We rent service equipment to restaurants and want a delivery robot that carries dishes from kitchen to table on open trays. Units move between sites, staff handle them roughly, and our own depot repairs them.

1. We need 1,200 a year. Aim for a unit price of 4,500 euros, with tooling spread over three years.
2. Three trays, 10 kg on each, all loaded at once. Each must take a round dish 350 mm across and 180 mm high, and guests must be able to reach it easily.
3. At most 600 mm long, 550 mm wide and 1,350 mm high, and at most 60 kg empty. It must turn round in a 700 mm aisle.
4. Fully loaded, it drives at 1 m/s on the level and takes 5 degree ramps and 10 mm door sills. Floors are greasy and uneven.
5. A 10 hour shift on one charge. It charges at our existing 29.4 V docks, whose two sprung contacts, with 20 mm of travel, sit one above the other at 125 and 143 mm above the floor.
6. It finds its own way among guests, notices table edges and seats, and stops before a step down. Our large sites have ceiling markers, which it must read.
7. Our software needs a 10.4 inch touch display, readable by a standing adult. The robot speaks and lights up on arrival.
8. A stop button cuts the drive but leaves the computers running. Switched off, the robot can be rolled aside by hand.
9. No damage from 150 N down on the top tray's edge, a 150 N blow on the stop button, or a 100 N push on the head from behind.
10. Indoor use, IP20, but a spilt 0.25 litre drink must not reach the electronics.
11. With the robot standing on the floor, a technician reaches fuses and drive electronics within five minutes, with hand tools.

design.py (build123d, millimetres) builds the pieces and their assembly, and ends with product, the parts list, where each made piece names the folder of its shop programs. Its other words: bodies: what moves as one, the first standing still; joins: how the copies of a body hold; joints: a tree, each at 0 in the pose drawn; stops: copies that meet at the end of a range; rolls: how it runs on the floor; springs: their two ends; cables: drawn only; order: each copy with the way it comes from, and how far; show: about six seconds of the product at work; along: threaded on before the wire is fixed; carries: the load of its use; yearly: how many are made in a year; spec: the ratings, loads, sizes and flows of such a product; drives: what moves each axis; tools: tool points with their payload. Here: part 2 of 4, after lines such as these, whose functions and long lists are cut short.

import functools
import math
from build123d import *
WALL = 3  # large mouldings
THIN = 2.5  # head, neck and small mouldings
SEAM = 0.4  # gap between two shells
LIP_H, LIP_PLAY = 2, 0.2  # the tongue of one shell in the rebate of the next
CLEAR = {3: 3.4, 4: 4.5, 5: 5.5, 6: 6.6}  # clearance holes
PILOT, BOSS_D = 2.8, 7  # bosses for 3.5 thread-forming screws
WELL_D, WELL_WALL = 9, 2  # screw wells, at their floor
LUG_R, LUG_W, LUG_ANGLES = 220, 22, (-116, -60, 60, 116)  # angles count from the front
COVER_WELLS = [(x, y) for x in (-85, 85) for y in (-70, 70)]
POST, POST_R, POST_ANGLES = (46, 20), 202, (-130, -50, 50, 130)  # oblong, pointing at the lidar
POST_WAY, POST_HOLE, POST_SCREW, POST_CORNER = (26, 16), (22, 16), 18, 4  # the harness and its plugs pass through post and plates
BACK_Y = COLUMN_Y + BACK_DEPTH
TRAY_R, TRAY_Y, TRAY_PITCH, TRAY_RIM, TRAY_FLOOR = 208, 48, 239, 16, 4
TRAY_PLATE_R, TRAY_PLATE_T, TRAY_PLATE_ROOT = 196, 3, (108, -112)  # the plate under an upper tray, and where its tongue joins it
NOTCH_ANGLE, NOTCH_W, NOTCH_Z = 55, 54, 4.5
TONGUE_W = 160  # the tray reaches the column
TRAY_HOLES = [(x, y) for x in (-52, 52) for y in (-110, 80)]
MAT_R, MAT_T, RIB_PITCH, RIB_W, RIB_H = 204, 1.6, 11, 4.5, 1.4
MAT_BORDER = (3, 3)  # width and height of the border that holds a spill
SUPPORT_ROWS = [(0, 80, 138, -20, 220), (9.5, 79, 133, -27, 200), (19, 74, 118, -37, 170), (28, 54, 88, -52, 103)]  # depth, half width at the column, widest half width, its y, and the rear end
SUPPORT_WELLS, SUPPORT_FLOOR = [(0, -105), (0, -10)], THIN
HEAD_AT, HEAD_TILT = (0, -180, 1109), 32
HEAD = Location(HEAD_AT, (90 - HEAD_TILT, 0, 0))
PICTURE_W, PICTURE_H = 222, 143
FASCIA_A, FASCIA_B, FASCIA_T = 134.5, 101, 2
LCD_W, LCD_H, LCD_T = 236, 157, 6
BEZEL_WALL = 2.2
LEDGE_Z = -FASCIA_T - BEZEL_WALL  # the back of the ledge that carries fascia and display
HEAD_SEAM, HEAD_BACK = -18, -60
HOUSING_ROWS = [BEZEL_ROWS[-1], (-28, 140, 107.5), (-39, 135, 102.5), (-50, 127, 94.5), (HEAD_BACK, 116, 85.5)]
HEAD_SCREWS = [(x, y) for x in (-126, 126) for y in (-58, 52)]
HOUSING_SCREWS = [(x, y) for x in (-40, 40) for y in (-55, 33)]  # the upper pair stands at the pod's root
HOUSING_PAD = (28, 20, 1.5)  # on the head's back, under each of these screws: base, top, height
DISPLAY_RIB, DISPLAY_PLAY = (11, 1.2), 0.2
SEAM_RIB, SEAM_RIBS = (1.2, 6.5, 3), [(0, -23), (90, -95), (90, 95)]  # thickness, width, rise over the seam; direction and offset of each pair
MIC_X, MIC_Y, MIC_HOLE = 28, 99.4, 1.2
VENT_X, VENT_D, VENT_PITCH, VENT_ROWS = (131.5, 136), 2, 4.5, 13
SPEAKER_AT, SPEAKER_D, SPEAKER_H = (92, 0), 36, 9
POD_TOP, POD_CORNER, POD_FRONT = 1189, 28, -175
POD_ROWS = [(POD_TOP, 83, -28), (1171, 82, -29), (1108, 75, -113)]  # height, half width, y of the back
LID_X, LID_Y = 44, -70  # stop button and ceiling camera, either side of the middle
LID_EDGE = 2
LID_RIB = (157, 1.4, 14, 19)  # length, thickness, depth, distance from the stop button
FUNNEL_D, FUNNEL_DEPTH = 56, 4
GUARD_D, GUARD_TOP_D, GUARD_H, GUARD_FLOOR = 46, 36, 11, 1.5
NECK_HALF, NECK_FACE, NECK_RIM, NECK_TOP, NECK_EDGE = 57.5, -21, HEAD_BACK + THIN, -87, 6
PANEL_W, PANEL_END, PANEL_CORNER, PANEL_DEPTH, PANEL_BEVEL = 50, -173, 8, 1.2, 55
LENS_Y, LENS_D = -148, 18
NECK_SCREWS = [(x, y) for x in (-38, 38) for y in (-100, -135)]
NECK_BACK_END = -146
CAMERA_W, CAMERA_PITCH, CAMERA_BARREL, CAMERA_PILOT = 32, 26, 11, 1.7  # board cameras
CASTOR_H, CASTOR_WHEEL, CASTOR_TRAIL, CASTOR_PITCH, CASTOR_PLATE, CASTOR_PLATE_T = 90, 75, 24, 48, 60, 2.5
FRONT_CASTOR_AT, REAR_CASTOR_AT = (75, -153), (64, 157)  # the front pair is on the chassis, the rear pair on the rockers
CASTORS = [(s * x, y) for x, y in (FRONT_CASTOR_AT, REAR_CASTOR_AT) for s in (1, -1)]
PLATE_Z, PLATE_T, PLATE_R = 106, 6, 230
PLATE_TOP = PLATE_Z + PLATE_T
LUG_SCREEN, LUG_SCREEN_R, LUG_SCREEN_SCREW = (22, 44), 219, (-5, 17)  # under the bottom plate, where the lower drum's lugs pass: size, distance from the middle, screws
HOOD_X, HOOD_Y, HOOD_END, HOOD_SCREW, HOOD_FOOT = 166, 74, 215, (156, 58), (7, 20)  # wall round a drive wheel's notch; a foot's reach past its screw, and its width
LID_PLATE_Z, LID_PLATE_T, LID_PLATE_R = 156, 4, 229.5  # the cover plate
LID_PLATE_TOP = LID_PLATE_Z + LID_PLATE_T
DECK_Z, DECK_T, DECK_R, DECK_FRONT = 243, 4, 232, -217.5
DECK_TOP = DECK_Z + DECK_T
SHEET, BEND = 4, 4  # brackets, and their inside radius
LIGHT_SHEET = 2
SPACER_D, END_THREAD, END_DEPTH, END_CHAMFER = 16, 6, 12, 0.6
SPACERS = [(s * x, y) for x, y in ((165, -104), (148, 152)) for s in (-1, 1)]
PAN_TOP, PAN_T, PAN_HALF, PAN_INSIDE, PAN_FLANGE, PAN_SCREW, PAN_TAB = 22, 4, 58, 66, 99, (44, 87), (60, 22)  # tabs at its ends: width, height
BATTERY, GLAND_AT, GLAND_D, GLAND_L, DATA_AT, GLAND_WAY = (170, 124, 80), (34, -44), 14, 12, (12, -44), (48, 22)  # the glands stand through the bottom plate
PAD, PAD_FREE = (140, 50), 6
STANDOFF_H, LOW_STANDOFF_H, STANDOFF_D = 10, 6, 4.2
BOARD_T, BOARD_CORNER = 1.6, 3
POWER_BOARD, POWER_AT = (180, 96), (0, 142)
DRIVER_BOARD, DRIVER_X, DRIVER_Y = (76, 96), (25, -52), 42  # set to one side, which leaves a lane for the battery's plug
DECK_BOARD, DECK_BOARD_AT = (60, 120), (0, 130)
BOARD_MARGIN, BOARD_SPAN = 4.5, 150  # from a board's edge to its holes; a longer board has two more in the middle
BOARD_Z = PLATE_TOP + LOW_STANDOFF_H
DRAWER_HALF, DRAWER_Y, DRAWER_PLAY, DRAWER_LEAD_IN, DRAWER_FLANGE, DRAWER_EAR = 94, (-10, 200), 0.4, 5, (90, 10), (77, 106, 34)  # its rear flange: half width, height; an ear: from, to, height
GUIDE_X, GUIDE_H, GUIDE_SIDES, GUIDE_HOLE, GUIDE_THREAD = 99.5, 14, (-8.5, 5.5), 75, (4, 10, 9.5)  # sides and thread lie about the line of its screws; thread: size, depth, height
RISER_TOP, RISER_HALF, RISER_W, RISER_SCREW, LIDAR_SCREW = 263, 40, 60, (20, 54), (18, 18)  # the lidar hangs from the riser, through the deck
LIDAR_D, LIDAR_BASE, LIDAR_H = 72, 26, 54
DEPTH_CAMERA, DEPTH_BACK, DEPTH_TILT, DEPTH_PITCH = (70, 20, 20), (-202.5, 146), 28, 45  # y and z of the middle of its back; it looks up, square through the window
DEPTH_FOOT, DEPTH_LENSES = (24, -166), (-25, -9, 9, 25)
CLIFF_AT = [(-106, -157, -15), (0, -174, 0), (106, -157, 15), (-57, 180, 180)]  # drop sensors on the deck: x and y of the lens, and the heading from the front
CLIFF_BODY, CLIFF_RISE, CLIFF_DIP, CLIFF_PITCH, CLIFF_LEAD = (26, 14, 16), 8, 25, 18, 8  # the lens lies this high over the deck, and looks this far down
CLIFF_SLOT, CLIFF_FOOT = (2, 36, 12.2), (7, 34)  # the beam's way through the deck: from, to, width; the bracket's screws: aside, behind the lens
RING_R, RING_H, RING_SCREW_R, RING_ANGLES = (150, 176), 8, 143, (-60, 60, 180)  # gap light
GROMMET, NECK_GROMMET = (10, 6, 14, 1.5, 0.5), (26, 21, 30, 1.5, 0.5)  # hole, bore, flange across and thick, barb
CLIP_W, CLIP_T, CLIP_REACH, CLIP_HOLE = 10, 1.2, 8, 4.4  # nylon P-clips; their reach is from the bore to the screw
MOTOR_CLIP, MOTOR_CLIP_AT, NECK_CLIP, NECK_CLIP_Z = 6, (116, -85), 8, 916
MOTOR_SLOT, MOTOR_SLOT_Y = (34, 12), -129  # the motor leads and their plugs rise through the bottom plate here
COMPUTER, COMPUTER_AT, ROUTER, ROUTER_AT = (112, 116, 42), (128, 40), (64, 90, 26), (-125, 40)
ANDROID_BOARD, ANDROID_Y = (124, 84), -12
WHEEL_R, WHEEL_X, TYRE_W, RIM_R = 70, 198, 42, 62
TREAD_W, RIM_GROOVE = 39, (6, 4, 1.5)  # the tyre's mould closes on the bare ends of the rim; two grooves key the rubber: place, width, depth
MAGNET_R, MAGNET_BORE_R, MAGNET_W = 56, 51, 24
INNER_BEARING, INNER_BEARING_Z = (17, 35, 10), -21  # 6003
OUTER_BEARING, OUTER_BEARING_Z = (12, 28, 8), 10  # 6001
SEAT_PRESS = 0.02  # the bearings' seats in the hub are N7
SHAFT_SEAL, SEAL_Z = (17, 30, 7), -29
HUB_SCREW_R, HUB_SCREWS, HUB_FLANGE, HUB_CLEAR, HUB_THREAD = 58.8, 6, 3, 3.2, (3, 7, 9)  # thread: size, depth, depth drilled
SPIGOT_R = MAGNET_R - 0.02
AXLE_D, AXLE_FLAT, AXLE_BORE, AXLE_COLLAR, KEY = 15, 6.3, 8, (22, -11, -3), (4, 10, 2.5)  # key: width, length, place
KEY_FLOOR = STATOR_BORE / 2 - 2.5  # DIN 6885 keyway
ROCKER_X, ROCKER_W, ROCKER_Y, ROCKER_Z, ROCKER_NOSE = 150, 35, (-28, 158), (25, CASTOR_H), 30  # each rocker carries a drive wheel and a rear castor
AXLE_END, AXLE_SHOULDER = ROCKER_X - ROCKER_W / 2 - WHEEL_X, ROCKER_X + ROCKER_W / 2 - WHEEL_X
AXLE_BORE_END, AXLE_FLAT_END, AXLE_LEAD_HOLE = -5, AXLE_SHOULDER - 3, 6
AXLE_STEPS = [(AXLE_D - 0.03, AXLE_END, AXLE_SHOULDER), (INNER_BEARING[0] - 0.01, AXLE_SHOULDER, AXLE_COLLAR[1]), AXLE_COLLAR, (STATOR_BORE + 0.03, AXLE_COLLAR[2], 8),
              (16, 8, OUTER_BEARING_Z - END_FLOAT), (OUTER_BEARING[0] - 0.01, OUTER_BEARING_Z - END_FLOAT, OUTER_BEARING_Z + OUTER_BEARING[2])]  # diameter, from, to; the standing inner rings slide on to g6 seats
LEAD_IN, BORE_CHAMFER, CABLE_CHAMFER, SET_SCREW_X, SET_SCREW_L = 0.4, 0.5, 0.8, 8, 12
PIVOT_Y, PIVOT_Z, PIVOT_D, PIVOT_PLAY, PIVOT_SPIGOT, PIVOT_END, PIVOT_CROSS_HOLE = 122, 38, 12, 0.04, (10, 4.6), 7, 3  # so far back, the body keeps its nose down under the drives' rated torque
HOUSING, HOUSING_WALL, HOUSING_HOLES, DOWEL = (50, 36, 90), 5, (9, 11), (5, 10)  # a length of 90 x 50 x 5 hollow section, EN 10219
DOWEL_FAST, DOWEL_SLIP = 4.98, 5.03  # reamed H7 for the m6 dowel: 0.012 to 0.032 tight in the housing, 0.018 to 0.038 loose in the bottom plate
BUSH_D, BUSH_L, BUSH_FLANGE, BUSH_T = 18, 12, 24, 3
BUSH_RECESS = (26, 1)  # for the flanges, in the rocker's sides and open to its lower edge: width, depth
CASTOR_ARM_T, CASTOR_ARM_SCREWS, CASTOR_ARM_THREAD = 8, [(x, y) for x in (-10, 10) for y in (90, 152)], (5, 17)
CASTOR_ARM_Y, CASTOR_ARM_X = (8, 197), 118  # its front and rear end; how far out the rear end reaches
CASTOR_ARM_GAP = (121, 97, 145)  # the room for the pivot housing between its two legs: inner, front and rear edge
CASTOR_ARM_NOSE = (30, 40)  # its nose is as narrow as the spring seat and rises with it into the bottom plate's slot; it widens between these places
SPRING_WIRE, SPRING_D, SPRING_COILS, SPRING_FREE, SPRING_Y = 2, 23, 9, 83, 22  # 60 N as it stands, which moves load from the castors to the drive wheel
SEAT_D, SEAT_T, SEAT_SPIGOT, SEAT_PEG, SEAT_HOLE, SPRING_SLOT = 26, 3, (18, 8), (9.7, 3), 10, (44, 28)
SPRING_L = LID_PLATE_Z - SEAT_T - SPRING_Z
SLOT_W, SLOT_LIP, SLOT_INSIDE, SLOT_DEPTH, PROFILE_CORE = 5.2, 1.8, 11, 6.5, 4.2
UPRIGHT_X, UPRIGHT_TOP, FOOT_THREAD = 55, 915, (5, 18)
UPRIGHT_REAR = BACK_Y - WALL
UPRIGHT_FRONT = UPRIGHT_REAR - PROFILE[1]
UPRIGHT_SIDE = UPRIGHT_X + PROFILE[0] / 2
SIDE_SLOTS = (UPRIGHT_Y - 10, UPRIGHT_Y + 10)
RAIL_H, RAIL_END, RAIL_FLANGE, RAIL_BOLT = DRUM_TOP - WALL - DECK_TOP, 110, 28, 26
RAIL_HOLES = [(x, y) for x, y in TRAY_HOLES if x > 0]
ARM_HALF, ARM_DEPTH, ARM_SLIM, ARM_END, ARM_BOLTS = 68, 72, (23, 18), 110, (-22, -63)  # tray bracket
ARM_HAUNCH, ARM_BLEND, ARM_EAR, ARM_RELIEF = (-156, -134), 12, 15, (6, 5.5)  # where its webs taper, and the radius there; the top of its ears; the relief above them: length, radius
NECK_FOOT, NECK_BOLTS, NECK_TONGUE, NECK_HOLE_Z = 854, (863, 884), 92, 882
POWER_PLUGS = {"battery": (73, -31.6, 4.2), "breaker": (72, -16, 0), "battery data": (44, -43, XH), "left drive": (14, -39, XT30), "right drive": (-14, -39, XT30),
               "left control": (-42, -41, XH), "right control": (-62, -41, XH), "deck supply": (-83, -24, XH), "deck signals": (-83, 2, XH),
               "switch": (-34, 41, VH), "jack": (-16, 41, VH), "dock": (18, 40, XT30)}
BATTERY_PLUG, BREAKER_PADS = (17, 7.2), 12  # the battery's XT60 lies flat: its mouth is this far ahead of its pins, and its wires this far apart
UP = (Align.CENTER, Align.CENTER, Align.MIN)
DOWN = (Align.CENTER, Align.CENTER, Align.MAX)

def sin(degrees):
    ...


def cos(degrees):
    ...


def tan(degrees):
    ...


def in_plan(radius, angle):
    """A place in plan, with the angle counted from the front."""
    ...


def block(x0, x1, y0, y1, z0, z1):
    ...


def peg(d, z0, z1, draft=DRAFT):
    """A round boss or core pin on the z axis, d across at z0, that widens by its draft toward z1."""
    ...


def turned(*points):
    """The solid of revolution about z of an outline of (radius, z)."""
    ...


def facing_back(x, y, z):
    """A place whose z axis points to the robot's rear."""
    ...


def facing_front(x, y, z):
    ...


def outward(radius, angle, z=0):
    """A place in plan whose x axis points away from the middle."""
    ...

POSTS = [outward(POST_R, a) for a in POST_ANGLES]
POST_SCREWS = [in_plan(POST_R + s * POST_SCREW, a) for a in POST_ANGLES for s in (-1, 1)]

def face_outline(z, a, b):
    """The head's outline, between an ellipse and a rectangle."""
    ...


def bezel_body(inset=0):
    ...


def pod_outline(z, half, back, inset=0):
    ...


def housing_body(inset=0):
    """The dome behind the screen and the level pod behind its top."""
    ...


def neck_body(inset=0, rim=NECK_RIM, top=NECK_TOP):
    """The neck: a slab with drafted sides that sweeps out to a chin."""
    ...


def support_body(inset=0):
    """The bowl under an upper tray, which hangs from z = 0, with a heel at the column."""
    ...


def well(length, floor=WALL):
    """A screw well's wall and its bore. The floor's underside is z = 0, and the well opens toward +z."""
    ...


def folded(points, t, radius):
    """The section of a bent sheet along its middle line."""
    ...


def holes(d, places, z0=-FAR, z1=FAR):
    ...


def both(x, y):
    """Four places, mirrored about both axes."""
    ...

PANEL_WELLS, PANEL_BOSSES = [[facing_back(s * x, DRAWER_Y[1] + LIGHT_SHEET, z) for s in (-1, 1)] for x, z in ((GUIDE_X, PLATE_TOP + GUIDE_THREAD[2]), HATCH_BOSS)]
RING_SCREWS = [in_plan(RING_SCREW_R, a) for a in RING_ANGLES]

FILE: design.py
# ---------------------------------------------------------------- trays

def make_tray():
    lean = TRAY_RIM * tan(1.5)
    with BuildPart() as part:
        with BuildSketch(Plane.XZ) as section:
            Polygon((0, 0), (TRAY_R, 0), (TRAY_R - lean, TRAY_RIM), (TRAY_R - WALL, TRAY_RIM), (TRAY_R - WALL - lean, TRAY_FLOOR), (0, TRAY_FLOOR), align=None)
            chamfer(section.vertices().group_by(Axis.Y)[-1], 0.7)
        revolve(axis=Axis.Z)
        for side in (-1, 1):
            with BuildSketch(Plane(Location((*in_plan(TRAY_R - 10, side * NOTCH_ANGLE), NOTCH_Z), (0, 0, side * NOTCH_ANGLE)) * Rot(90, 0, 0))) as notch:
                half, top = NOTCH_W / 2, TRAY_RIM - NOTCH_Z + 0.05
                edge = [(half, 0), (half + 0.8, top), (half + 10, top), (half + 10, top + 5)]
                Polygon(*edge, *[(-x, z) for x, z in edge[::-1]], align=None)
                fillet([v for v in notch.vertices() if abs(v.X) < half + 1 and v.Y > 1], 4)
                fillet(notch.vertices().group_by(Axis.Y)[0], 1.5)
            extrude(amount=20, mode=Mode.SUBTRACT)
        with BuildSketch():
            with Locations((0, BACK_Y + SEAM - TRAY_Y)):
                Rectangle(TONGUE_W, 40, align=(Align.CENTER, Align.MIN))
        extrude(amount=TRAY_FLOOR)
        with Locations(*[(x, y - TRAY_Y, TRAY_FLOOR) for x, y in TRAY_HOLES]):
            CounterSinkHole(CLEAR[4] / 2, 9 / 2, None, 90)
    return part.part


def make_tray_mat():
    count = int((MAT_R - 10) // RIB_PITCH)
    with BuildPart() as part:
        Cylinder(MAT_R, MAT_T, align=UP)
        with BuildSketch(Plane.XY.offset(MAT_T)):
            for k in range(-count, count + 1):
                with Locations((0, k * RIB_PITCH)):
                    SlotOverall(2 * math.sqrt((MAT_R - 5) ** 2 - (abs(k) * RIB_PITCH + RIB_W / 2) ** 2), RIB_W)
        extrude(amount=RIB_H)
        with BuildSketch(Plane.XY.offset(MAT_T)):
            Circle(MAT_R)
            Circle(MAT_R - MAT_BORDER[0], mode=Mode.SUBTRACT)
        extrude(amount=MAT_BORDER[1])
    return part.part


def make_tray_plate():
    """It carries an upper tray out to its rim, and closes the support's bowl"""
    with BuildPart() as part:
        with BuildSketch():
            with Locations((0, TRAY_Y)):
                Circle(TRAY_PLATE_R)
            half = [(TONGUE_W / 2, BACK_Y + SEAM), TRAY_PLATE_ROOT]
            Polygon(*half, *[(-x, y) for x, y in half[::-1]], align=None)
        extrude(amount=TRAY_PLATE_T)
        add(holes(CLEAR[4], TRAY_HOLES) + holes(14, [(0, TRAY_Y)]), mode=Mode.SUBTRACT)  # screws; room for the tray's gate mark
    return part.part


def make_support_cover():
    wall, bore = well(SUPPORT_ROWS[-1][0] - SHEET - 1, SUPPORT_FLOOR)
    with BuildPart() as part:
        add(support_body())
        add(support_body(THIN), mode=Mode.SUBTRACT)
        with Locations(*[Location((x, y, -SHEET), (180, 0, 0)) for x, y in SUPPORT_WELLS]):
            add(wall)
            add(bore, mode=Mode.SUBTRACT)
        add(holes(CLEAR[3], SUPPORT_WELLS), mode=Mode.SUBTRACT)
    return part.part


def make_tray_bracket():
    """A channel whose top is z = 0. Its two webs deepen toward the column, where their ears bolt to the uprights."""
    web, turn, (deep, slim), (relief, radius) = ARM_HALF - SHEET / 2, SHEET + BEND, ARM_HAUNCH, ARM_RELIEF
    with BuildPart() as part:
        with BuildSketch(Plane.XZ.offset(-ARM_END)):
            add(folded([(-web, -ARM_DEPTH), (-web, -SHEET / 2), (web, -SHEET / 2), (web, -ARM_DEPTH)], SHEET, BEND))
        extrude(amount=ARM_END - UPRIGHT_REAR - turn)
        with BuildSketch(Plane.YZ) as side:
            Polygon((deep, -ARM_DEPTH), (ARM_END, -ARM_DEPTH), (ARM_END, -ARM_SLIM[1]), (slim, -ARM_SLIM[0]), align=None)
            fillet(side.vertices().sort_by_distance((slim, -ARM_SLIM[0], 0))[0], ARM_BLEND)
            with Locations((UPRIGHT_REAR + turn + relief, -ARM_EAR)):
                RectangleRounded(2 * ARM_EAR, 2 * ARM_EAR, radius, align=(Align.MAX, Align.MIN))
        extrude(amount=ARM_HALF, both=True, mode=Mode.SUBTRACT)
        with BuildSketch(Plane.XY.offset(-ARM_DEPTH)):
            for s in (-1, 1):
                add(folded([(s * web, UPRIGHT_REAR + turn + 1), (s * web, UPRIGHT_REAR + SHEET / 2), (s * (UPRIGHT_X - 10), UPRIGHT_REAR + SHEET / 2)], SHEET, BEND))
        extrude(amount=ARM_DEPTH - ARM_EAR, dir=(0, 0, 1))
        add(holes(4, TRAY_HOLES, -SHEET, 0) + holes(3, SUPPORT_WELLS, -SHEET, 0) + holes(60, [(0, -58), (0, 45)]), mode=Mode.SUBTRACT)
        with Locations(*[facing_back(s * UPRIGHT_X, UPRIGHT_REAR + SHEET, z) for s in (-1, 1) for z in ARM_BOLTS]):
            Hole(CLEAR[5] / 2, SHEET)
    return part.part


# ---------------------------------------------------------------- head and neck

def make_fascia():
    with BuildPart() as part:
        with BuildSketch(Plane.XY.offset(-FASCIA_T)):
            add(Face(face_outline(0, FASCIA_A, FASCIA_B)))
            RectangleRounded(PICTURE_W, PICTURE_H, 1, mode=Mode.SUBTRACT)
        extrude(amount=FASCIA_T)
    return part.part


def make_bezel():
    with BuildPart() as part:
        add(bezel_body())
        add(bezel_body(BEZEL_WALL), mode=Mode.SUBTRACT)
        add(Solid.extrude(Face(face_outline(-FASCIA_T, FASCIA_A + 0.4, FASCIA_B + 0.4)), (0, 0, 5)), mode=Mode.SUBTRACT)
        with BuildSketch():
            Rectangle(PICTURE_W, PICTURE_H)
        extrude(amount=-10, mode=Mode.SUBTRACT)
        with Locations(*HEAD_SCREWS):
            add(peg(BOSS_D, HEAD_SEAM, -FASCIA_T - 1, 0.5))
            add(peg(PILOT, -FASCIA_T - 2, HEAD_SEAM - 1, 0.25), mode=Mode.SUBTRACT)
        add(holes(MIC_HOLE, [(-MIC_X, MIC_Y), (MIC_X, MIC_Y)], -FASCIA_T - THIN, 5), mode=Mode.SUBTRACT)
    return part.part


def over_pod(lower=0):
    """All above the pod's rim, in the screen's frame."""
    return HEAD.inverse() * block(-300, 300, -400, 300, POD_TOP - lower, POD_TOP + 300)


def grille():
    """Places of a loudspeaker's holes."""
    return [(0, 0)] + [in_plan(r, 360 * k / n) for r, n in ((6, 6), (12, 12)) for k in range(n)]


def seam_ribs():
    """Ribs on the housing's wall that stand into the bezel and keep the two flush"""
    (thick, wide, rise), (z, a, b) = SEAM_RIB, HOUSING_ROWS[0]
    with BuildPart() as part:
        for turn, offset in SEAM_RIBS:
            with BuildSketch(Plane.XY.offset(z + rise)):
                with Locations(Rot(0, 0, turn) * Pos(0, offset)):
                    Rectangle(3 * a, thick)
            extrude(amount=HEAD_BACK - z, taper=-0.6)
        add(Solid.make_loft([face_outline(z + rise + 1, a - wide, b - wide), face_outline(HEAD_BACK, a - wide - 1, b - wide - 1)]), mode=Mode.SUBTRACT)
    return [*(part.part & housing_body(THIN / 2) & block(-200, 200, -200, 200, HEAD_BACK, z)).solids(), *(part.part & bezel_body(BEZEL_WALL + LIP_PLAY)).solids()]


def make_head_housing():
    wall, bore = well(40)
    rib_top = LEDGE_Z - LCD_T - DISPLAY_PLAY
    pad_base, pad_top, pad_h = HOUSING_PAD
    with BuildPart() as part:
        add(housing_body())
        with Locations(*from_below(HOUSING_SCREWS, HEAD_BACK)):
            Cone(pad_base / 2, pad_top / 2, pad_h, align=UP)
        add(housing_body(THIN), mode=Mode.SUBTRACT)
        add(seam_ribs())
        for x, y in HEAD_SCREWS:
            at = Location((x, y, HEAD_SEAM), (180, 0, 0))
            add(at * wall & housing_body(THIN / 2))
            with BuildSketch(Plane.XY.offset(rib_top)):  # a rib that backs the display against a hard touch
                with Locations((math.copysign(abs(x) - WELL_D / 2 - WELL_WALL + 0.5 - DISPLAY_RIB[0] / 2, x), y)):
                    Rectangle(*DISPLAY_RIB)
            rib = extrude(amount=HEAD_BACK - rib_top, taper=-0.5, mode=Mode.PRIVATE)
            add(rib & (housing_body(THIN / 2) + block(-125, 125, -65, 60, HEAD_SEAM - 5, 0)))
            add(at * bore, mode=Mode.SUBTRACT)
        add([over_pod(), block(-NECK_HALF - SEAM, NECK_HALF + SEAM, -200, NECK_TOP + SEAM, -100, 0)], mode=Mode.SUBTRACT)
        add(holes(4, HEAD_SCREWS) + holes(CLEAR[4], HOUSING_SCREWS), mode=Mode.SUBTRACT)
        add(holes(2.5, [(s * SPEAKER_AT[0] + x, SPEAKER_AT[1] + y) for s in (-1, 1) for x, y in grille()]), mode=Mode.SUBTRACT)
        with BuildSketch():  # side vents, and the slot below them
            with Locations(*[(s * x, (k - VENT_ROWS // 2) * VENT_PITCH + 10) for s in (-1, 1) for x in VENT_X for k in range(VENT_ROWS)]):
                Circle(VENT_D / 2)
            with Locations((-sum(VENT_X) / 2, -36)):
                SlotOverall(14, 4, rotation=90)
        extrude(amount=-100, mode=Mode.SUBTRACT)
    return part.part


def camera_bosses(z0, z1):
    """Two bosses for a board camera whose board lies at z0."""
    with BuildPart() as part:
        with GridLocations(CAMERA_PITCH, 0, 2, 1):
            add(peg(4.8, z0, z1))
            add(peg(CAMERA_PILOT, z0 + 6.5, z0 - 1, 0.25), mode=Mode.SUBTRACT)
    return part.part


def funnel(inset):
    top = THIN - inset
    return turned((0, top - FUNNEL_DEPTH), (LENS_D / 2 + 1, top - FUNNEL_DEPTH), (FUNNEL_D / 2, top), (FUNNEL_D / 2, top + 1), (0, top + 1))


def make_pod_lid():
    """z = 0 is the pod's rim."""
    seam = HEAD_AT[1] + ((POD_TOP - HEAD_AT[2]) * sin(HEAD_TILT) - HEAD_SEAM) / cos(HEAD_TILT) + THIN * tan(HEAD_TILT) + SEAM
    with BuildPart() as part:
        add(Solid.extrude(Face(pod_outline(0, *POD_ROWS[0][1:])), (0, 0, THIN)))
        fillet(part.faces().sort_by(Axis.Z)[-1].edges(), LID_EDGE)
        add(block(-200, 200, -300, seam, -10, 10), mode=Mode.SUBTRACT)
        with BuildSketch():  # a lip that locates it in the pod
            for inset, mode in ((THIN + 0.5, Mode.ADD), (THIN + 2.1, Mode.SUBTRACT)):
                add(Face(pod_outline(0, *POD_ROWS[0][1:], inset)), mode=mode)
            with Locations((0, seam + 12)):
                Rectangle(300, 300, align=(Align.CENTER, Align.MAX), mode=Mode.SUBTRACT)
        extrude(amount=-2.5)
        with BuildSketch():  # ribs that take a blow on the stop button to the pod's sides
            with Locations(*[(0, LID_Y + s * LID_RIB[3]) for s in (-1, 1)]):
                Rectangle(*LID_RIB[:2])
        extrude(amount=-LID_RIB[2], taper=0.5)
        with BuildSketch(Plane.XY.offset(THIN)):  # the sunk field
            with Locations((0, LID_Y + 1)):
                RectangleRounded(2 * POD_ROWS[0][1] - 14, FUNNEL_D + 12, POD_CORNER - 6)
        extrude(amount=-0.5, mode=Mode.SUBTRACT)
        with Locations((-LID_X, LID_Y)):
            add(funnel(THIN))
            add(camera_bosses(THIN - FUNNEL_DEPTH - CAMERA_BARREL, -FUNNEL_DEPTH + 1.5))
            add(funnel(0), mode=Mode.SUBTRACT)
        add(holes(LENS_D + 0.4, [(-LID_X, LID_Y)]) + holes(16.2, [(LID_X, LID_Y)]), mode=Mode.SUBTRACT)
    return part.part


def make_stop_guard():
    foot, top = GUARD_D / 2, GUARD_TOP_D / 2
    with BuildPart() as part:
        add(turned((8.1, 0), (top, 0), (top + 0.2, 3), (top + 1, 3), (foot - 2.2, 0), (foot, 0), (foot - 0.1, 1), (top, GUARD_H), (top - 1.6, GUARD_H), (top - 2, GUARD_FLOOR), (8.1, GUARD_FLOOR)))
        with BuildSketch(Plane.XZ):  # finger scallops
            with Locations((0, 4.5)):
                RectangleRounded(27, 20, 6, align=(Align.CENTER, Align.MIN))
        extrude(amount=foot, both=True, mode=Mode.SUBTRACT)
    return part.part


def make_neck_cover():
    lens_foot = NECK_FACE - PANEL_DEPTH - CAMERA_BARREL
    with BuildPart() as part:
        add(neck_body())
        add(neck_body(THIN, NECK_RIM - 2, NECK_TOP + 2), mode=Mode.SUBTRACT)
        for grow, z, bevel, mode in ((2, NECK_FACE - THIN - PANEL_DEPTH, 0, Mode.ADD), (0, NECK_FACE - PANEL_DEPTH, PANEL_BEVEL, Mode.SUBTRACT)):  # the sunk panel
            with BuildSketch(Plane.XY.offset(z)):
                with Locations((0, PANEL_END - grow)):
                    RectangleRounded(PANEL_W + 2 * grow, NECK_TOP - 4 - PANEL_END + 2 * grow, PANEL_CORNER + grow, align=(Align.CENTER, Align.MIN))
            extrude(amount=1.5, taper=-bevel, mode=mode)
        with Locations(*NECK_SCREWS):
            add(peg(BOSS_D - 0.5, NECK_RIM + SHEET, NECK_FACE - 1, 0.6))
            add(peg(PILOT - 0.6, NECK_FACE - THIN - 1, NECK_RIM, 0.6), mode=Mode.SUBTRACT)
        with Locations((0, LENS_Y)):
            add(camera_bosses(lens_foot, NECK_FACE - THIN))
        add(holes(LENS_D + 0.4, [(0, LENS_Y)]), mode=Mode.SUBTRACT)
    return part.part


def make_neck_back():
    with BuildPart() as part:
        add(block(-NECK_HALF, NECK_HALF, NECK_BACK_END, NECK_TOP, HEAD_BACK, NECK_RIM))
        with BuildSketch(Plane.XY.offset(NECK_RIM)):  # ribs that locate it in the cover
            with Locations(*[(s * (NECK_HALF - THIN - 1.2), (NECK_BACK_END + NECK_TOP) / 2) for s in (-1, 1)]):
                Rectangle(1.5, NECK_TOP - NECK_BACK_END - 6)
        extrude(amount=2.5)
        add(holes(4, NECK_SCREWS), mode=Mode.SUBTRACT)
    return part.part


def board_holes(size):
    x, y = size[0] / 2 - BOARD_MARGIN, size[1] / 2 - BOARD_MARGIN
    return both(x, y) + ([(0, -y), (0, y)] if size[0] > BOARD_SPAN else [])


def moved(places, at):
    """Places in a piece's own plan, as they lie once the piece stands at a location."""
    return [tuple((at * Pos(x, y)).position)[:2] for x, y in places]


ANDROID_HOLES = moved(board_holes(ANDROID_BOARD), Pos(0, ANDROID_Y))


def make_neck_bracket():
    # a foot on the uprights, a tongue through the neck and a plate in the head
    mid, y = NECK_RIM + SHEET / 2, UPRIGHT_FRONT - SHEET / 2
    top = (HEAD * Pos(0, 40, mid)).position
    knee = top.Z - (top.Y - y) / tan(HEAD_TILT)
    with BuildPart() as part:
        with BuildSketch(Plane.YZ):
            add(folded([(y, NECK_FOOT), (y, knee), (top.Y, top.Z)], SHEET, BEND))
        extrude(amount=UPRIGHT_SIDE + 1, both=True)
        with BuildSketch(Plane.XZ.offset(-y - 5)):
            with Locations(*[(s * (NECK_TONGUE / 2 + 20), knee) for s in (-1, 1)]):  # the waist that passes the neck
                RectangleRounded(40, 2 * (knee - UPRIGHT_TOP + 5), 8)
            with Locations(*[(s * UPRIGHT_X, z) for s in (-1, 1) for z in NECK_BOLTS]):
                Circle(CLEAR[5] / 2)
            with Locations((0, NECK_HOLE_Z)):
                Circle(NECK_GROMMET[0] / 2)  # the harness comes through here
            with Locations((NECK_CLIP / 2 + CLIP_REACH, NECK_CLIP_Z)):
                Circle(4 / 2)
        extrude(amount=15, mode=Mode.SUBTRACT)
        with BuildSketch(Plane(HEAD).offset(NECK_RIM - 3)):
            with Locations(*[(s * (NECK_TONGUE / 2 + 20), -122) for s in (-1, 1)]):
                RectangleRounded(40, 100, 8)
            with Locations(*HOUSING_SCREWS):
                Circle(4 / 2)
            with Locations(*NECK_SCREWS, *ANDROID_HOLES):
                Circle(STANDOFF_D / 2)
            with Locations((0, ANDROID_Y - 6)):
                RectangleRounded(50, 70, 12)
        extrude(amount=SHEET + 6, mode=Mode.SUBTRACT)
    return part.part


# ---------------------------------------------------------------- chassis

SIDES = {"left": 1, "right": -1}
CASTOR_HOLES = both(CASTOR_PITCH / 2, CASTOR_PITCH / 2)
FRONT_CASTOR_SCREWS, REAR_CASTOR_SCREWS = [[at for castor in pair for at in moved(CASTOR_HOLES, Pos(*castor))] for pair in (CASTORS[:2], CASTORS[2:])]
PIVOTS = [Location((s * ROCKER_X, PIVOT_Y, PIVOT_Z), (0, 0, 90 - s * 90)) for s in SIDES.values()]  # x points out of the robot

HOUSING_TAPS, HOUSING_PINS = [[(s * HOUSING_HOLES[0], s * way * HOUSING_HOLES[1]) for s in (-1, 1)] for way in (1, -1)]
HOUSING_BOLTS, DOWELS = [[at for pivot in PIVOTS for at in moved(places, pivot)] for places in (HOUSING_TAPS, HOUSING_PINS)]
DOWEL_LINE = -math.degrees(math.atan2(HOUSING_HOLES[1], HOUSING_HOLES[0]))
SPRINGS = [(s * ROCKER_X, SPRING_Y) for s in SIDES.values()]
MOTOR_CLIP_SCREWS = [(s * (MOTOR_CLIP_AT[0] + MOTOR_CLIP / 2 + CLIP_REACH), MOTOR_CLIP_AT[1]) for s in SIDES.values()]
LUG_SCREENS = [outward(LUG_SCREEN_R, a, PLATE_Z - LIGHT_SHEET) for a in LUG_ANGLES]
LUG_SCREEN_HOLES = [(LUG_SCREEN_SCREW[0], s * LUG_SCREEN_SCREW[1]) for s in (-1, 1)]
LUG_SCREEN_SCREWS = [place for at in LUG_SCREENS for place in moved(LUG_SCREEN_HOLES, at)]
POWER = Location((*POWER_AT, BOARD_Z))
DRIVERS = [Location((x, DRIVER_Y, BOARD_Z), (0, 0, 180)) for x in DRIVER_X]
BOARD_HOLES = moved(board_holes(POWER_BOARD), POWER) + [p for at in DRIVERS for p in moved(board_holes(DRIVER_BOARD), at)]
DECK_HUB = Location((*DECK_BOARD_AT, DECK_Z + STANDOFF_H))
DECK_BOARD_HOLES = moved(board_holes(DECK_BOARD), DECK_HUB)
GUIDE_SCREWS = [(x, sum(DRAWER_Y) / 2 + y) for x, y in both(GUIDE_X, GUIDE_HOLE)]
CLIFFS = [Location((x, y, DECK_TOP), (0, 0, heading)) for x, y, heading in CLIFF_AT]  # on the deck under each lens, which looks toward -y
CLIFF_BACK = Location((0, 0, CLIFF_RISE), (90 + CLIFF_DIP, 0, 0)) * Pos(0, 0, -CLIFF_BODY[2])  # from there to the sensor's back; z is its beam
CLIFF_FEET, CLIFF_TAPS = [(s * CLIFF_FOOT[0], CLIFF_FOOT[1]) for s in (-1, 1)], [(s * CLIFF_PITCH / 2, 0) for s in (-1, 1)]
CLIFF_SCREWS = [screw for at in CLIFFS for screw in moved(CLIFF_FEET, at)]


def make_bottom_plate():
    with BuildPart() as part:
        with BuildSketch():
            Circle(PLATE_R)
            with Locations(((GLAND_AT[0] + DATA_AT[0]) / 2 + 2, GLAND_AT[1])):
                SlotOverall(*GLAND_WAY, mode=Mode.SUBTRACT)
            for angle in LUG_ANGLES:  # the lower drum's lugs and the key for their screws pass here
                with Locations(Location(in_plan(LUG_R + 15, angle), angle)):
                    SlotCenterToCenter(30, LUG_W + 4, rotation=90, mode=Mode.SUBTRACT)
            with Locations(*[(s * MOTOR_CLIP_AT[0], MOTOR_SLOT_Y) for s in (-1, 1)]):
                SlotOverall(*MOTOR_SLOT, rotation=90, mode=Mode.SUBTRACT)
            with Locations(*SPRINGS):
                SlotOverall(*SPRING_SLOT, rotation=90, mode=Mode.SUBTRACT)
            with GridLocations(2 * PLATE_R, 0, 2, 1):  # notches for the drive wheels
                RectangleRounded(2 * (PLATE_R - WHEEL_X + TYRE_W / 2 + 8), 2 * WHEEL_R + 2, 8, mode=Mode.SUBTRACT)
        extrude(amount=PLATE_T)
        add(holes(6, FRONT_CASTOR_SCREWS) + holes(CLEAR[6], SPACERS), mode=Mode.SUBTRACT)
        add(holes(CLEAR[5], HOUSING_BOLTS) + holes(DOWEL_SLIP, DOWELS), mode=Mode.SUBTRACT)
        add(holes(4, MOTOR_CLIP_SCREWS + LUG_SCREEN_SCREWS + both(*HOOD_SCREW)) + holes(5, GUIDE_SCREWS + both(*PAN_SCREW)), mode=Mode.SUBTRACT)
    return part.part


def make_lug_screen():
    """It closes the bottom plate's way for a lug of the lower drum, and comes off before the drum does."""
    with BuildPart() as part:
        with BuildSketch():
            RectangleRounded(*LUG_SCREEN, 3)
        extrude(amount=LIGHT_SHEET)
        add(holes(CLEAR[4], LUG_SCREEN_HOLES), mode=Mode.SUBTRACT)
    return part.part


def make_wheel_hood():
    """A wall round a drive wheel's notch, with the cover plate as its roof; turned round, it serves the other side."""
    t, (x, y), (reach, wide) = LIGHT_SHEET, HOOD_SCREW, HOOD_FOOT
    foot = PLATE_TOP + 2 * t
    with BuildPart() as part:
        with BuildSketch(Plane.XY.offset(foot)):
            add(folded([(HOOD_END, -HOOD_Y), (HOOD_X, -HOOD_Y), (HOOD_X, HOOD_Y), (HOOD_END, HOOD_Y)], t, t))
        extrude(amount=LID_PLATE_Z - 0.5 - foot, dir=(0, 0, 1))
        for s in (-1, 1):  # feet on the bottom plate
            with BuildSketch(Plane.XZ.offset(s * y)):
                add(folded([(x - reach, PLATE_TOP + t / 2), (HOOD_X, PLATE_TOP + t / 2), (HOOD_X, foot + 8)], t, t))
            extrude(amount=wide / 2, both=True)
        add(holes(CLEAR[4], [(x, -y), (x, y)]), mode=Mode.SUBTRACT)
    return part.part


def make_cover_plate():
    with BuildPart() as part:
        with BuildSketch():
            Circle(LID_PLATE_R)
            with Locations((0, 60)):
                Circle(272, mode=Mode.INTERSECT)  # clear of the base cover's front facet
            with Locations((0, DEPTH_FOOT[1] - 10)):
                RectangleRounded(DEPTH_CAMERA[0] + 80, 60, 4, align=(Align.CENTER, Align.MAX), mode=Mode.SUBTRACT)  # the depth camera and its plug
            for y, depth in ((POWER_AT[1], 90), (MOTOR_SLOT_Y + 7, 56)):  # air for the boards, and room for a hand to lay the drawer's leads
                with Locations((0, y)):
                    RectangleRounded(POWER_BOARD[0], depth, 20, mode=Mode.SUBTRACT)
            with Locations(*POSTS):
                RectangleRounded(*POST_HOLE, POST_CORNER, mode=Mode.SUBTRACT)
        extrude(amount=LID_PLATE_T)
        add(holes(CLEAR[5], POST_SCREWS) + holes(CLEAR[6], SPACERS) + holes(SEAT_HOLE, SPRINGS), mode=Mode.SUBTRACT)
        add(holes(4, [in_plan(LUG_R, a) for a in LUG_ANGLES] + COVER_WELLS + [(s * DEPTH_FOOT[0], DEPTH_FOOT[1]) for s in (-1, 1)]), mode=Mode.SUBTRACT)
    return part.part


def unit_ears(size, at=(0, 0)):
    """Where the ears of a boxed unit are screwed down."""
    return [(at[0] + x, at[1] + y) for x, y in both(size[0] / 2 - 20, size[1] / 2 + 7)]


RING_CABLE_AT = in_plan(sum(RING_R) / 2, 160)
FEET = [(s * UPRIGHT_X, y) for s in (-1, 1) for y in SIDE_SLOTS]


def make_upper_deck():
    with BuildPart() as part:
        with BuildSketch():
            Circle(DECK_R)
            with Locations((0, DECK_FRONT)):
                Rectangle(300, 40, align=(Align.CENTER, Align.MAX), mode=Mode.SUBTRACT)
            with Locations((-16, -100), (16, -100), (-104, 155), (104, 155)):
                with GridLocations(16, 0, 2, 1):
                    SlotOverall(56, 6, rotation=90, mode=Mode.SUBTRACT)  # vents
            near, far, wide = CLIFF_SLOT
            with Locations(*[Pos(0, 0, -DECK_TOP) * at * Pos(0, -(near + far) / 2) for at in CLIFFS]):  # the drop sensors look through these, and on under the upper drum's rim
                RectangleRounded(wide, far - near, 3, mode=Mode.SUBTRACT)
            with Locations(*POSTS):
                RectangleRounded(*POST_HOLE, POST_CORNER, mode=Mode.SUBTRACT)
        extrude(amount=DECK_T)
        add(holes(LIDAR_D + 4, [(0, 0)]) + holes(CLEAR[5], FEET + POST_SCREWS) + holes(CLEAR[4], TRAY_HOLES) + holes(GROMMET[0], [RING_CABLE_AT]), mode=Mode.SUBTRACT)
        add(holes(4, RING_SCREWS + both(*RISER_SCREW) + unit_ears(COMPUTER, COMPUTER_AT) + unit_ears(ROUTER, ROUTER_AT)), mode=Mode.SUBTRACT)
        add(holes(4, CLIFF_SCREWS) + holes(STANDOFF_D, DECK_BOARD_HOLES), mode=Mode.SUBTRACT)
    return part.part


def hat(half, top, foot, reach, t):
    """A hat section: its crown's underside at top, half wide inside, and its feet's undersides at foot."""
    side = [(reach, foot + t / 2), (half + t / 2, foot + t / 2), (half + t / 2, top + t / 2)]
    return folded([*side, *[(-x, z) for x, z in side[::-1]]], t, t)


def make_belly_pan():
    """With its four screws out, the unplugged battery is lowered away on it."""
    with BuildPart() as part:
        with BuildSketch(Plane.YZ):
            add(hat(PAN_INSIDE, PAN_TOP - PAN_T, PLATE_Z - PAN_T, PAN_FLANGE, PAN_T))
        extrude(amount=PAN_HALF, both=True)
        with BuildSketch(Plane.XZ):  # tabs that keep the battery from sliding out sideways
            end, floor = (BATTERY[0] + PAN_T) / 2 + 1, PAN_TOP - PAN_T / 2
            add(folded([(-end, PAN_TOP + PAN_TAB[1]), (-end, floor), (end, floor), (end, PAN_TOP + PAN_TAB[1])], PAN_T, PAN_T))
        extrude(amount=PAN_TAB[0] / 2, both=True)
        add(holes(CLEAR[5], both(*PAN_SCREW)), mode=Mode.SUBTRACT)
    return part.part


def make_battery_pad():
    """Foam, drawn at its free thickness; the pan squeezes it by a third against the bottom plate."""
    with BuildPart() as part:
        with BuildSketch():
            RectangleRounded(*PAD, 4)
        extrude(amount=PAD_FREE)
    return part.part


def make_drawer():
    """It carries the power board, both drivers and the rear panel. Its leads let it out by 170, where fuses and plugs lie open; unplugged, it comes right out."""
    t, (front, rear), (half, high), (inner, outer, top) = LIGHT_SHEET, DRAWER_Y, DRAWER_FLANGE, DRAWER_EAR
    with BuildPart() as part:
        with BuildSketch(Plane.YZ) as section:
            Polygon((rear - 2 * t, PLATE_TOP), (rear + t, PLATE_TOP), (rear + t, PLATE_TOP + high), (rear, PLATE_TOP + high), (rear, PLATE_TOP + t), (rear - 2 * t, PLATE_TOP + t), align=None)
            for corner, radius in (((rear + t, PLATE_TOP, 0), 2 * t), ((rear, PLATE_TOP + t, 0), t)):
                fillet(section.vertices().sort_by_distance(corner)[0], radius)
        extrude(amount=half, both=True)
        with BuildSketch(Plane.XY.offset(PLATE_TOP)) as floor:
            with Locations((0, front)):
                Rectangle(2 * DRAWER_HALF, rear - front - 2 * t, align=(Align.CENTER, Align.MIN))
            chamfer(floor.vertices().group_by(Axis.Y)[0], DRAWER_LEAD_IN)
        extrude(amount=t)
        with BuildSketch(Plane(facing_front(0, rear + t, PLATE_TOP))):
            with Locations(*[(s * (inner + outer) / 2, 2 * t + 0.5) for s in (-1, 1)]):
                RectangleRounded(outer - inner, top - 2 * t - 0.5, 3, align=(Align.CENTER, Align.MIN))
        extrude(amount=t)
        add(holes(STANDOFF_D, BOARD_HOLES), mode=Mode.SUBTRACT)
        with Locations(*PANEL_WELLS, *PANEL_BOSSES):
            Hole(CLEAR[4] / 2, t)
    return part.part


def guide_section():
    """Its lip, toward -x, holds the drawer's edge down."""
    (inner, outer), edge, lip = GUIDE_SIDES, DRAWER_HALF + DRAWER_PLAY - GUIDE_X, LIGHT_SHEET + DRAWER_PLAY
    with BuildSketch() as section:
        Polygon((edge, 0), (outer, 0), (outer, GUIDE_H), (inner, GUIDE_H), (inner, lip), (edge, lip), align=None)
        fillet(section.vertices().group_by(Axis.Y)[-1], 1.5)
        fillet(section.vertices().group_by(Axis.X)[0].sort_by(Axis.Y)[0], 0.8)
    return section.sketch


def make_drawer_guide():
    """Both ends are tapped, so that it serves either side."""
    half, (thread, depth, height) = (DRAWER_Y[1] - DRAWER_Y[0]) / 2, GUIDE_THREAD
    with BuildPart() as part:
        add(guide_section())
        extrude(amount=half, both=True)
        add(holes(thread, [(0, height)], -half, depth - half) + holes(thread, [(0, height)], half - depth, half), mode=Mode.SUBTRACT)
        with Locations(*[facing_back(0, GUIDE_H, s * GUIDE_HOLE) for s in (-1, 1)]):
            Hole(CLEAR[5] / 2, GUIDE_H)
    return part.part


def make_lidar_riser():
    with BuildPart() as part:
        with BuildSketch(Plane.YZ):
            add(hat(RISER_HALF, RISER_TOP, DECK_TOP, RISER_SCREW[1] + 8, LIGHT_SHEET))
        extrude(amount=RISER_W / 2, both=True)
        add(holes(CLEAR[4], both(*RISER_SCREW)) + holes(CLEAR[3], both(*LIDAR_SCREW)) + holes(20, [(0, 0)]), mode=Mode.SUBTRACT)
    return part.part


DEPTH = Location((0, *DEPTH_BACK), (90 - DEPTH_TILT, 0, 0))  # z is the depth camera's line of sight: it sees a table's edge from 0.26 m on, and the floor from 0.95
DEPTH_SCREWS = [(s * DEPTH_PITCH / 2, 0) for s in (-1, 1)]


def leaning_angle(back, tip, level, end):
    """The section of a bracket: a leg behind a unit's back, from tip along that back's y, and a foot that lies on level as far as y = end."""
    t = LIGHT_SHEET
    start, way = (back * Pos(0, tip, -t / 2)).position, Plane(back).y_dir
    knee = start + way * (level + t / 2 - start.Z) / way.Z
    return folded([(start.Y, start.Z), (knee.Y, knee.Z), (end, knee.Z)], t, t)


def make_camera_bracket():
    with BuildPart() as part:
        with BuildSketch(Plane.YZ):
            add(leaning_angle(DEPTH, -DEPTH_CAMERA[1] / 2, LID_PLATE_TOP, DEPTH_FOOT[1] + 9))
        extrude(amount=DEPTH_FOOT[0] + 9, both=True)
        add(holes(CLEAR[4], [(s * DEPTH_FOOT[0], DEPTH_FOOT[1]) for s in (-1, 1)]), mode=Mode.SUBTRACT)
        with Locations(DEPTH):
            with Locations(*DEPTH_SCREWS):
                Hole(CLEAR[3] / 2, 2 * LIGHT_SHEET)
    return part.part


def make_sensor_bracket():
    """It aims a drop sensor at the floor 0.55 m ahead of its lens, which is further than the loaded robot needs to stop."""
    with BuildPart() as part:
        with BuildSketch(Plane.YZ):
            add(leaning_angle(CLIFF_BACK, CLIFF_BODY[1] / 2 + 1, 0, CLIFF_FOOT[1] + 7))
        extrude(amount=CLIFF_BODY[0] / 2 + 1, both=True)
        add(holes(CLEAR[4], CLIFF_FEET), mode=Mode.SUBTRACT)
        with Locations(CLIFF_BACK):
            Hole(CLIFF_LEAD / 2, 2 * LIGHT_SHEET)
            with Locations(*CLIFF_TAPS):
                Hole(CLEAR[3] / 2, 2 * LIGHT_SHEET)
    return part.part


def make_deck_rail():
    """A channel that ties an upright to the deck and carries the lowest tray; turned over, it serves the other side."""
    web, flange = UPRIGHT_SIDE + SHEET / 2, (RAIL_H - SHEET) / 2
    with BuildPart() as part:
        with BuildSketch(Plane.XZ.offset(-RAIL_END)):
            add(folded([(web - RAIL_FLANGE, -flange), (web, -flange), (web, flange), (web - RAIL_FLANGE, flange)], SHEET, BEND))
        extrude(amount=RAIL_END - UPRIGHT_REAR - 8)
        add(block(UPRIGHT_SIDE, UPRIGHT_SIDE + SHEET, UPRIGHT_FRONT, UPRIGHT_REAR + 8, -flange + 7.5, flange - 7.5))
        add(holes(4, RAIL_HOLES), mode=Mode.SUBTRACT)
        with BuildSketch(Plane.YZ):
            with Locations(*[(y, s * RAIL_BOLT) for y in SIDE_SLOTS for s in (-1, 1)]):
                Circle(CLEAR[5] / 2)
            with Locations((-90, 0), (45, 0)):
                SlotOverall(100, 44)  # cable ways
        extrude(amount=100, mode=Mode.SUBTRACT)
    return part.part


def tapped_end():
    """The hole in a turned piece's end face, which lies on z = 0."""
    r = END_THREAD / 2
    return turned((0, 0), (0, -END_DEPTH - 4), (r - 0.5, -END_DEPTH - 2.5), (r - 0.5, -END_DEPTH), (r, -END_DEPTH), (r, 0))


def make_spacer():
    length = LID_PLATE_Z - PLATE_TOP
    with BuildPart() as part:
        Cylinder(SPACER_D / 2, length, align=UP)
        chamfer(part.edges().filter_by(GeomType.CIRCLE), END_CHAMFER)
        with Locations((0, 0, length), Location((0, 0, 0), (180, 0, 0))):
            add(tapped_end(), mode=Mode.SUBTRACT)
    return part.part


def post_section():
    with BuildSketch() as section:
        SlotOverall(*POST)
        RectangleRounded(*POST_WAY, POST_CORNER, mode=Mode.SUBTRACT)
        with GridLocations(2 * POST_SCREW, 0, 2, 1):
            Circle(PROFILE_CORE / 2, mode=Mode.SUBTRACT)
    return section.sketch


def make_post():
    length, (thread, depth) = DECK_Z - LID_PLATE_TOP, FOOT_THREAD
    with BuildPart() as part:
        add(post_section())
        extrude(amount=length)
        for z in (0, length - depth):
            add(holes(thread, [(-POST_SCREW, 0), (POST_SCREW, 0)], z, z + depth), mode=Mode.SUBTRACT)
    return part.part


def make_castor_block():
    with BuildPart() as part:
        Box(CASTOR_PLATE, CASTOR_PLATE, PLATE_Z - CASTOR_H, align=UP)
        add(holes(CLEAR[6], CASTOR_HOLES), mode=Mode.SUBTRACT)
    return part.part


# ---------------------------------------------------------------- suspension and hub motors

def make_rocker():
    """Its origin lies on the floor under the axle."""
    (front, rear), (low, high), (thread, depth) = ROCKER_Y, ROCKER_Z, CASTOR_ARM_THREAD
    with BuildPart() as part:
        with BuildSketch(Plane.YZ):
            Polygon((front, high), (front + (high - low) * tan(ROCKER_NOSE), low), (rear, low), (rear, high), align=None)
            for at, d in (((0, WHEEL_R), AXLE_D), ((PIVOT_Y, PIVOT_Z), BUSH_D)):
                with Locations(at):
                    Circle(d / 2, mode=Mode.SUBTRACT)
        extrude(amount=ROCKER_W / 2, both=True)
        for s in (-1, 1):
            with BuildSketch(Plane.YZ.offset(s * ROCKER_W / 2)):
                SlotCenterPoint((PIVOT_Y, low), (PIVOT_Y, PIVOT_Z), BUSH_RECESS[0])
            extrude(amount=-s * BUSH_RECESS[1], mode=Mode.SUBTRACT)
        chamfer([e for e in part.edges().filter_by(GeomType.CIRCLE) if e.is_closed], BORE_CHAMFER)
        add(holes(6, [(-SET_SCREW_X, 0), (SET_SCREW_X, 0)], WHEEL_R, high), mode=Mode.SUBTRACT)
        add(holes(thread, CASTOR_ARM_SCREWS, high - depth, high) + holes(thread - 0.8, CASTOR_ARM_SCREWS, high - depth - 2, high), mode=Mode.SUBTRACT)
    return part.part


def make_castor_arm():
    """It carries the rear castor, and is screwed to the left rocker's top on both sides of the pivot housing; turned over, it serves the right one. z = 0 is the middle of the sheet."""
    (x, y), half, (front, rear), (gap_x, gap_front, gap_rear) = REAR_CASTOR_AT, CASTOR_PLATE / 2, CASTOR_ARM_Y, CASTOR_ARM_GAP
    inner, outer = ROCKER_X - ROCKER_W / 2, ROCKER_X + ROCKER_W / 2
    nose = lambda s: [(ROCKER_X + s * width / 2, at) for width, at in zip((SEAT_D, SEAT_D, ROCKER_W), (front, *CASTOR_ARM_NOSE))]
    gap = [(outer, gap_front), (gap_x, gap_front), (gap_x, gap_rear), (outer, gap_rear)]
    with BuildPart() as part:
        with BuildSketch() as plan:
            Polygon(*nose(1), *gap, (outer, ROCKER_Y[1]), (CASTOR_ARM_X, rear), (x - half, rear), (x - half, y - half), *nose(-1)[::-1], align=None)
            fillet(plan.vertices(), 5)
        extrude(amount=CASTOR_ARM_T / 2, both=True)
        add(holes(6, REAR_CASTOR_SCREWS[:4]) + holes(CLEAR[5], moved(CASTOR_ARM_SCREWS, Pos(ROCKER_X, 0))) + holes(SEAT_HOLE, SPRINGS[:1]), mode=Mode.SUBTRACT)
    return part.part


def make_pivot_housing():
    """It hangs under the bottom plate and holds both ends of the pivot pin, which lies along x."""
    (width, length, height), top = HOUSING, PLATE_Z - PIVOT_Z
    with BuildPart() as part:
        with BuildSketch(Plane.XZ):
            with Locations((0, top - height / 2)):
                RectangleRounded(width, height, 2 * HOUSING_WALL)
                RectangleRounded(width - 2 * HOUSING_WALL, height - 2 * HOUSING_WALL, HOUSING_WALL, mode=Mode.SUBTRACT)
        extrude(amount=length / 2, both=True)
        for d, s in ((PIVOT_D, 1), (PIVOT_SPIGOT[0], -1)):
            with BuildSketch(Plane.YZ):
                Circle(d / 2)
            extrude(amount=s * width, mode=Mode.SUBTRACT)
        add(holes(5, HOUSING_TAPS, 0, top) + holes(DOWEL_FAST, HOUSING_PINS[:1], 0, top) + holes(DOWEL[0], HOUSING_PINS[1:], 0, top), mode=Mode.SUBTRACT)
    return part.part


PIN_L = HOUSING[0] - HOUSING_WALL + PIVOT_END


def make_pivot_pin():
    """A screw draws its shoulder, z = 0, against the housing's inner wall, while a bar in the cross hole holds it."""
    spigot, spigot_l = PIVOT_SPIGOT
    with BuildPart() as part:
        Cylinder((PIVOT_D - PIVOT_PLAY) / 2, PIN_L, align=UP)
        chamfer(part.edges().filter_by(GeomType.CIRCLE).sort_by(Axis.Z)[-1], LEAD_IN)
        Cylinder((spigot - PIVOT_PLAY) / 2, spigot_l, align=DOWN)
        chamfer(part.edges().filter_by(GeomType.CIRCLE).sort_by(Axis.Z)[0], LEAD_IN)
        with Locations(Location((0, 0, -spigot_l), (180, 0, 0))):
            add(tapped_end(), mode=Mode.SUBTRACT)
        with Locations(Location((0, 0, PIN_L - PIVOT_END / 2), (90, 0, 0))):
            Hole(PIVOT_CROSS_HOLE / 2)
    return part.part


def make_spring():
    """The room that the coil takes at its fitted length."""
    with BuildPart() as part:
        Cylinder(SPRING_D / 2, SPRING_L, align=UP)
        Cylinder(SPRING_D / 2 - SPRING_WIRE, SPRING_L, align=UP, mode=Mode.SUBTRACT)
    return part.part


def spring_seat_core():
    """The hollow of the seat's spigot and peg."""
    (spigot, rise), (peg_d, drop) = SEAT_SPIGOT, SEAT_PEG
    return peg(spigot - 2 * THIN, SEAT_T, SEAT_T + rise) + peg(peg_d - 2 * THIN, -drop, SEAT_T)


def make_spring_seat():
    """z = 0 bears on the castor arm or the cover plate; the peg stands in their hole, the spigot in the spring."""
    (spigot, rise), (peg_d, drop) = SEAT_SPIGOT, SEAT_PEG
    with BuildPart() as part:
        Cylinder(SEAT_D / 2, SEAT_T, align=UP)
        add([peg(spigot, SEAT_T + rise, SEAT_T), peg(peg_d - 0.1, -drop, 0)])
        add(spring_seat_core(), mode=Mode.SUBTRACT)
    return part.part


def make_axle():
    (z0, z1), (key_w, key_l, key_z) = AXLE_COLLAR[1:], KEY
    with BuildPart() as part:
        for d, low, high in AXLE_STEPS:
            with Locations((0, 0, low)):
                Cylinder(d / 2, high - low, align=UP)
        starts = [(AXLE_STEPS[k][0], AXLE_STEPS[k][end]) for k, end in ((0, 1), (1, 1), (3, 2), (5, 2))]
        chamfer([e for e in part.edges().filter_by(GeomType.CIRCLE) if any(abs(e.radius - d / 2) + abs(e.arc_center.Z - z) < 0.001 for d, z in starts)], LEAD_IN)
        add(turned((0, AXLE_END), (AXLE_BORE / 2 + CABLE_CHAMFER, AXLE_END), (AXLE_BORE / 2, AXLE_END + CABLE_CHAMFER), (AXLE_BORE / 2, AXLE_BORE_END),
                   (0, AXLE_BORE_END + AXLE_BORE / 2 / tan(70))), mode=Mode.SUBTRACT)
        add(block(-10, 10, AXLE_FLAT, 10, AXLE_END, AXLE_FLAT_END), mode=Mode.SUBTRACT)  # flat for the set screws
        with BuildSketch(Plane.ZX.offset(KEY_FLOOR)):
            with Locations((key_z, 0)):
                SlotOverall(key_l, key_w)
        extrude(amount=5, mode=Mode.SUBTRACT)
        with Locations(facing_back(0, 0, (z0 + z1) / 2)):  # the phase wires come out at one side, the sensor cable at the other
            Hole(AXLE_LEAD_HOLE / 2)
    return part.part


def shell_outline(stock=0):
    """The hub shell's section; with stock, as it is cast."""
    half, seat, floor = TYRE_W / 2, (OUTER_BEARING[1] - SEAT_PRESS) / 2, OUTER_BEARING_Z + OUTER_BEARING[2]
    lean = 1 if stock else 0
    return [(0, floor + 5), (seat + 2, floor + 5), (seat + 5, half), (RIM_R + stock, half), (RIM_R + stock + lean, -half - stock), (MAGNET_R - stock, -half - stock),
            (MAGNET_R - stock - lean, MAGNET_W / 2 - stock), (MAGNET_R - 2, MAGNET_W / 2 - stock), (MAGNET_R - 2.5, floor - 1.5), (MAGNET_R - 4, floor), (seat + 5, floor), (seat + 4, OUTER_BEARING_Z),
            (seat - stock, OUTER_BEARING_Z), (seat - stock - lean / 2, floor - stock), (seat - 2.5, floor - stock), (seat - 3, floor + 1.5), (0, floor + 1.5)]


def hub_ribs():
    floor = OUTER_BEARING_Z + OUTER_BEARING[2]
    with BuildPart() as part:
        with BuildSketch(Plane.XY.offset(floor + 0.5)):
            with PolarLocations(36, 6):
                Rectangle(38, 3)
        extrude(amount=-2.5, taper=5)
    return part.part


HUB_HOLES = [in_plan(HUB_SCREW_R, 360 * k / HUB_SCREWS) for k in range(HUB_SCREWS)]


def rim_grooves():
    place, wide, deep = RIM_GROOVE
    return [sleeve(2 * (RIM_R - deep), 2 * RIM_R + 2, s * place - wide / 2, s * place + wide / 2) for s in (-1, 1)]


def make_hub_shell():
    with BuildPart() as part:
        add(turned(*shell_outline()))
        chamfer([e for e in part.edges().filter_by(GeomType.CIRCLE) if (round(e.radius), round(e.arc_center.Z)) in ((MAGNET_R, -TYRE_W / 2), (OUTER_BEARING[1] / 2, OUTER_BEARING_Z))], LEAD_IN)
        add(hub_ribs())
        add(rim_grooves(), mode=Mode.SUBTRACT)
        thread, full, drilled = HUB_THREAD
        add(holes(thread, HUB_HOLES, -TYRE_W / 2, full - TYRE_W / 2) + holes(thread - 0.5, HUB_HOLES, -TYRE_W / 2, drilled - TYRE_W / 2), mode=Mode.SUBTRACT)
    return part.part


def cover_outline(stock=0):
    """The hub cover's section; with stock, as it is cast."""
    face, seat, seal, lean = -TYRE_W / 2, (INNER_BEARING[1] - SEAT_PRESS) / 2, SHAFT_SEAL[1] / 2, 0.5 if stock else 0
    end, spigot = INNER_BEARING_Z + INNER_BEARING[2], SPIGOT_R
    return [(seal - stock, SEAL_Z), (seal + 4, SEAL_Z), (seal + 7, face - HUB_FLANGE), (RIM_R - 0.1 + stock, face - HUB_FLANGE), (RIM_R - 0.1 + stock + lean, face + stock), (spigot + stock + lean, face + stock), (spigot + stock, face + 3),
            (spigot - 3, face + 3), (spigot - 3.5, face), (seat + 6.5, face), (seat + 5.5, face + 1), (seat + 5.3, end - 5), (seat + 4 + stock + lean, end - 5), (seat + 4 + stock, end), (seat - stock, end), (seat - stock - lean, INNER_BEARING_Z + stock), (seal - stock - lean, INNER_BEARING_Z + stock)]


def make_hub_cover():
    with BuildPart() as part:
        add(turned(*cover_outline()))
        chamfer([e for e in part.edges().filter_by(GeomType.CIRCLE) if (round(2 * e.radius), round(e.arc_center.Z)) in ((2 * MAGNET_R, 3 - TYRE_W / 2), (INNER_BEARING[1], INNER_BEARING_Z + INNER_BEARING[2]), (SHAFT_SEAL[1], SEAL_Z))], LEAD_IN)
        add(holes(HUB_CLEAR, HUB_HOLES), mode=Mode.SUBTRACT)
    return part.part


def make_tyre():
    """Vulcanised on to the hub shell's primed rim, and into its grooves."""
    with BuildPart() as part:
        Cylinder(WHEEL_R, TREAD_W)
        fillet(part.edges().filter_by(GeomType.CIRCLE), 5)
        Hole(RIM_R)
        add(rim_grooves())
    return part.part


def bare_board(size):
    with BuildPart() as part:
        with BuildSketch():
            RectangleRounded(*size, BOARD_CORNER)
        extrude(amount=BOARD_T)
        add(holes(3.2, board_holes(size)), mode=Mode.SUBTRACT)
    return part.part


def make_power_board():
    x, y, _ = POWER_PLUGS["breaker"]
    with BuildPart() as part:
        add(bare_board(POWER_BOARD))
        add(holes(3, [(x, y + s * BREAKER_PADS / 2) for s in (-1, 1)]), mode=Mode.SUBTRACT)  # the breaker's wires are soldered in here
    return part.part


def make_driver_board():
    return bare_board(DRIVER_BOARD)


def make_deck_board():
    return bare_board(DECK_BOARD)


# ---------------------------------------------------------------- bought parts

def screw(d, length, head, drive):
    """A screw from its head's outline of (radius, z), with a hexagon socket of (across flats, depth)."""
    top, tip = max(z for r, z in head), 0.12 * d
    with BuildPart() as part:
        add(turned((0, -length), (d / 2 - tip, -length), (d / 2, tip - length), *head, (0, top)))
        with BuildSketch(Plane.XY.offset(top)):
            RegularPolygon(drive[0] / 2, 6, major_radius=False)
        extrude(amount=-drive[1], mode=Mode.SUBTRACT)
    return part.part
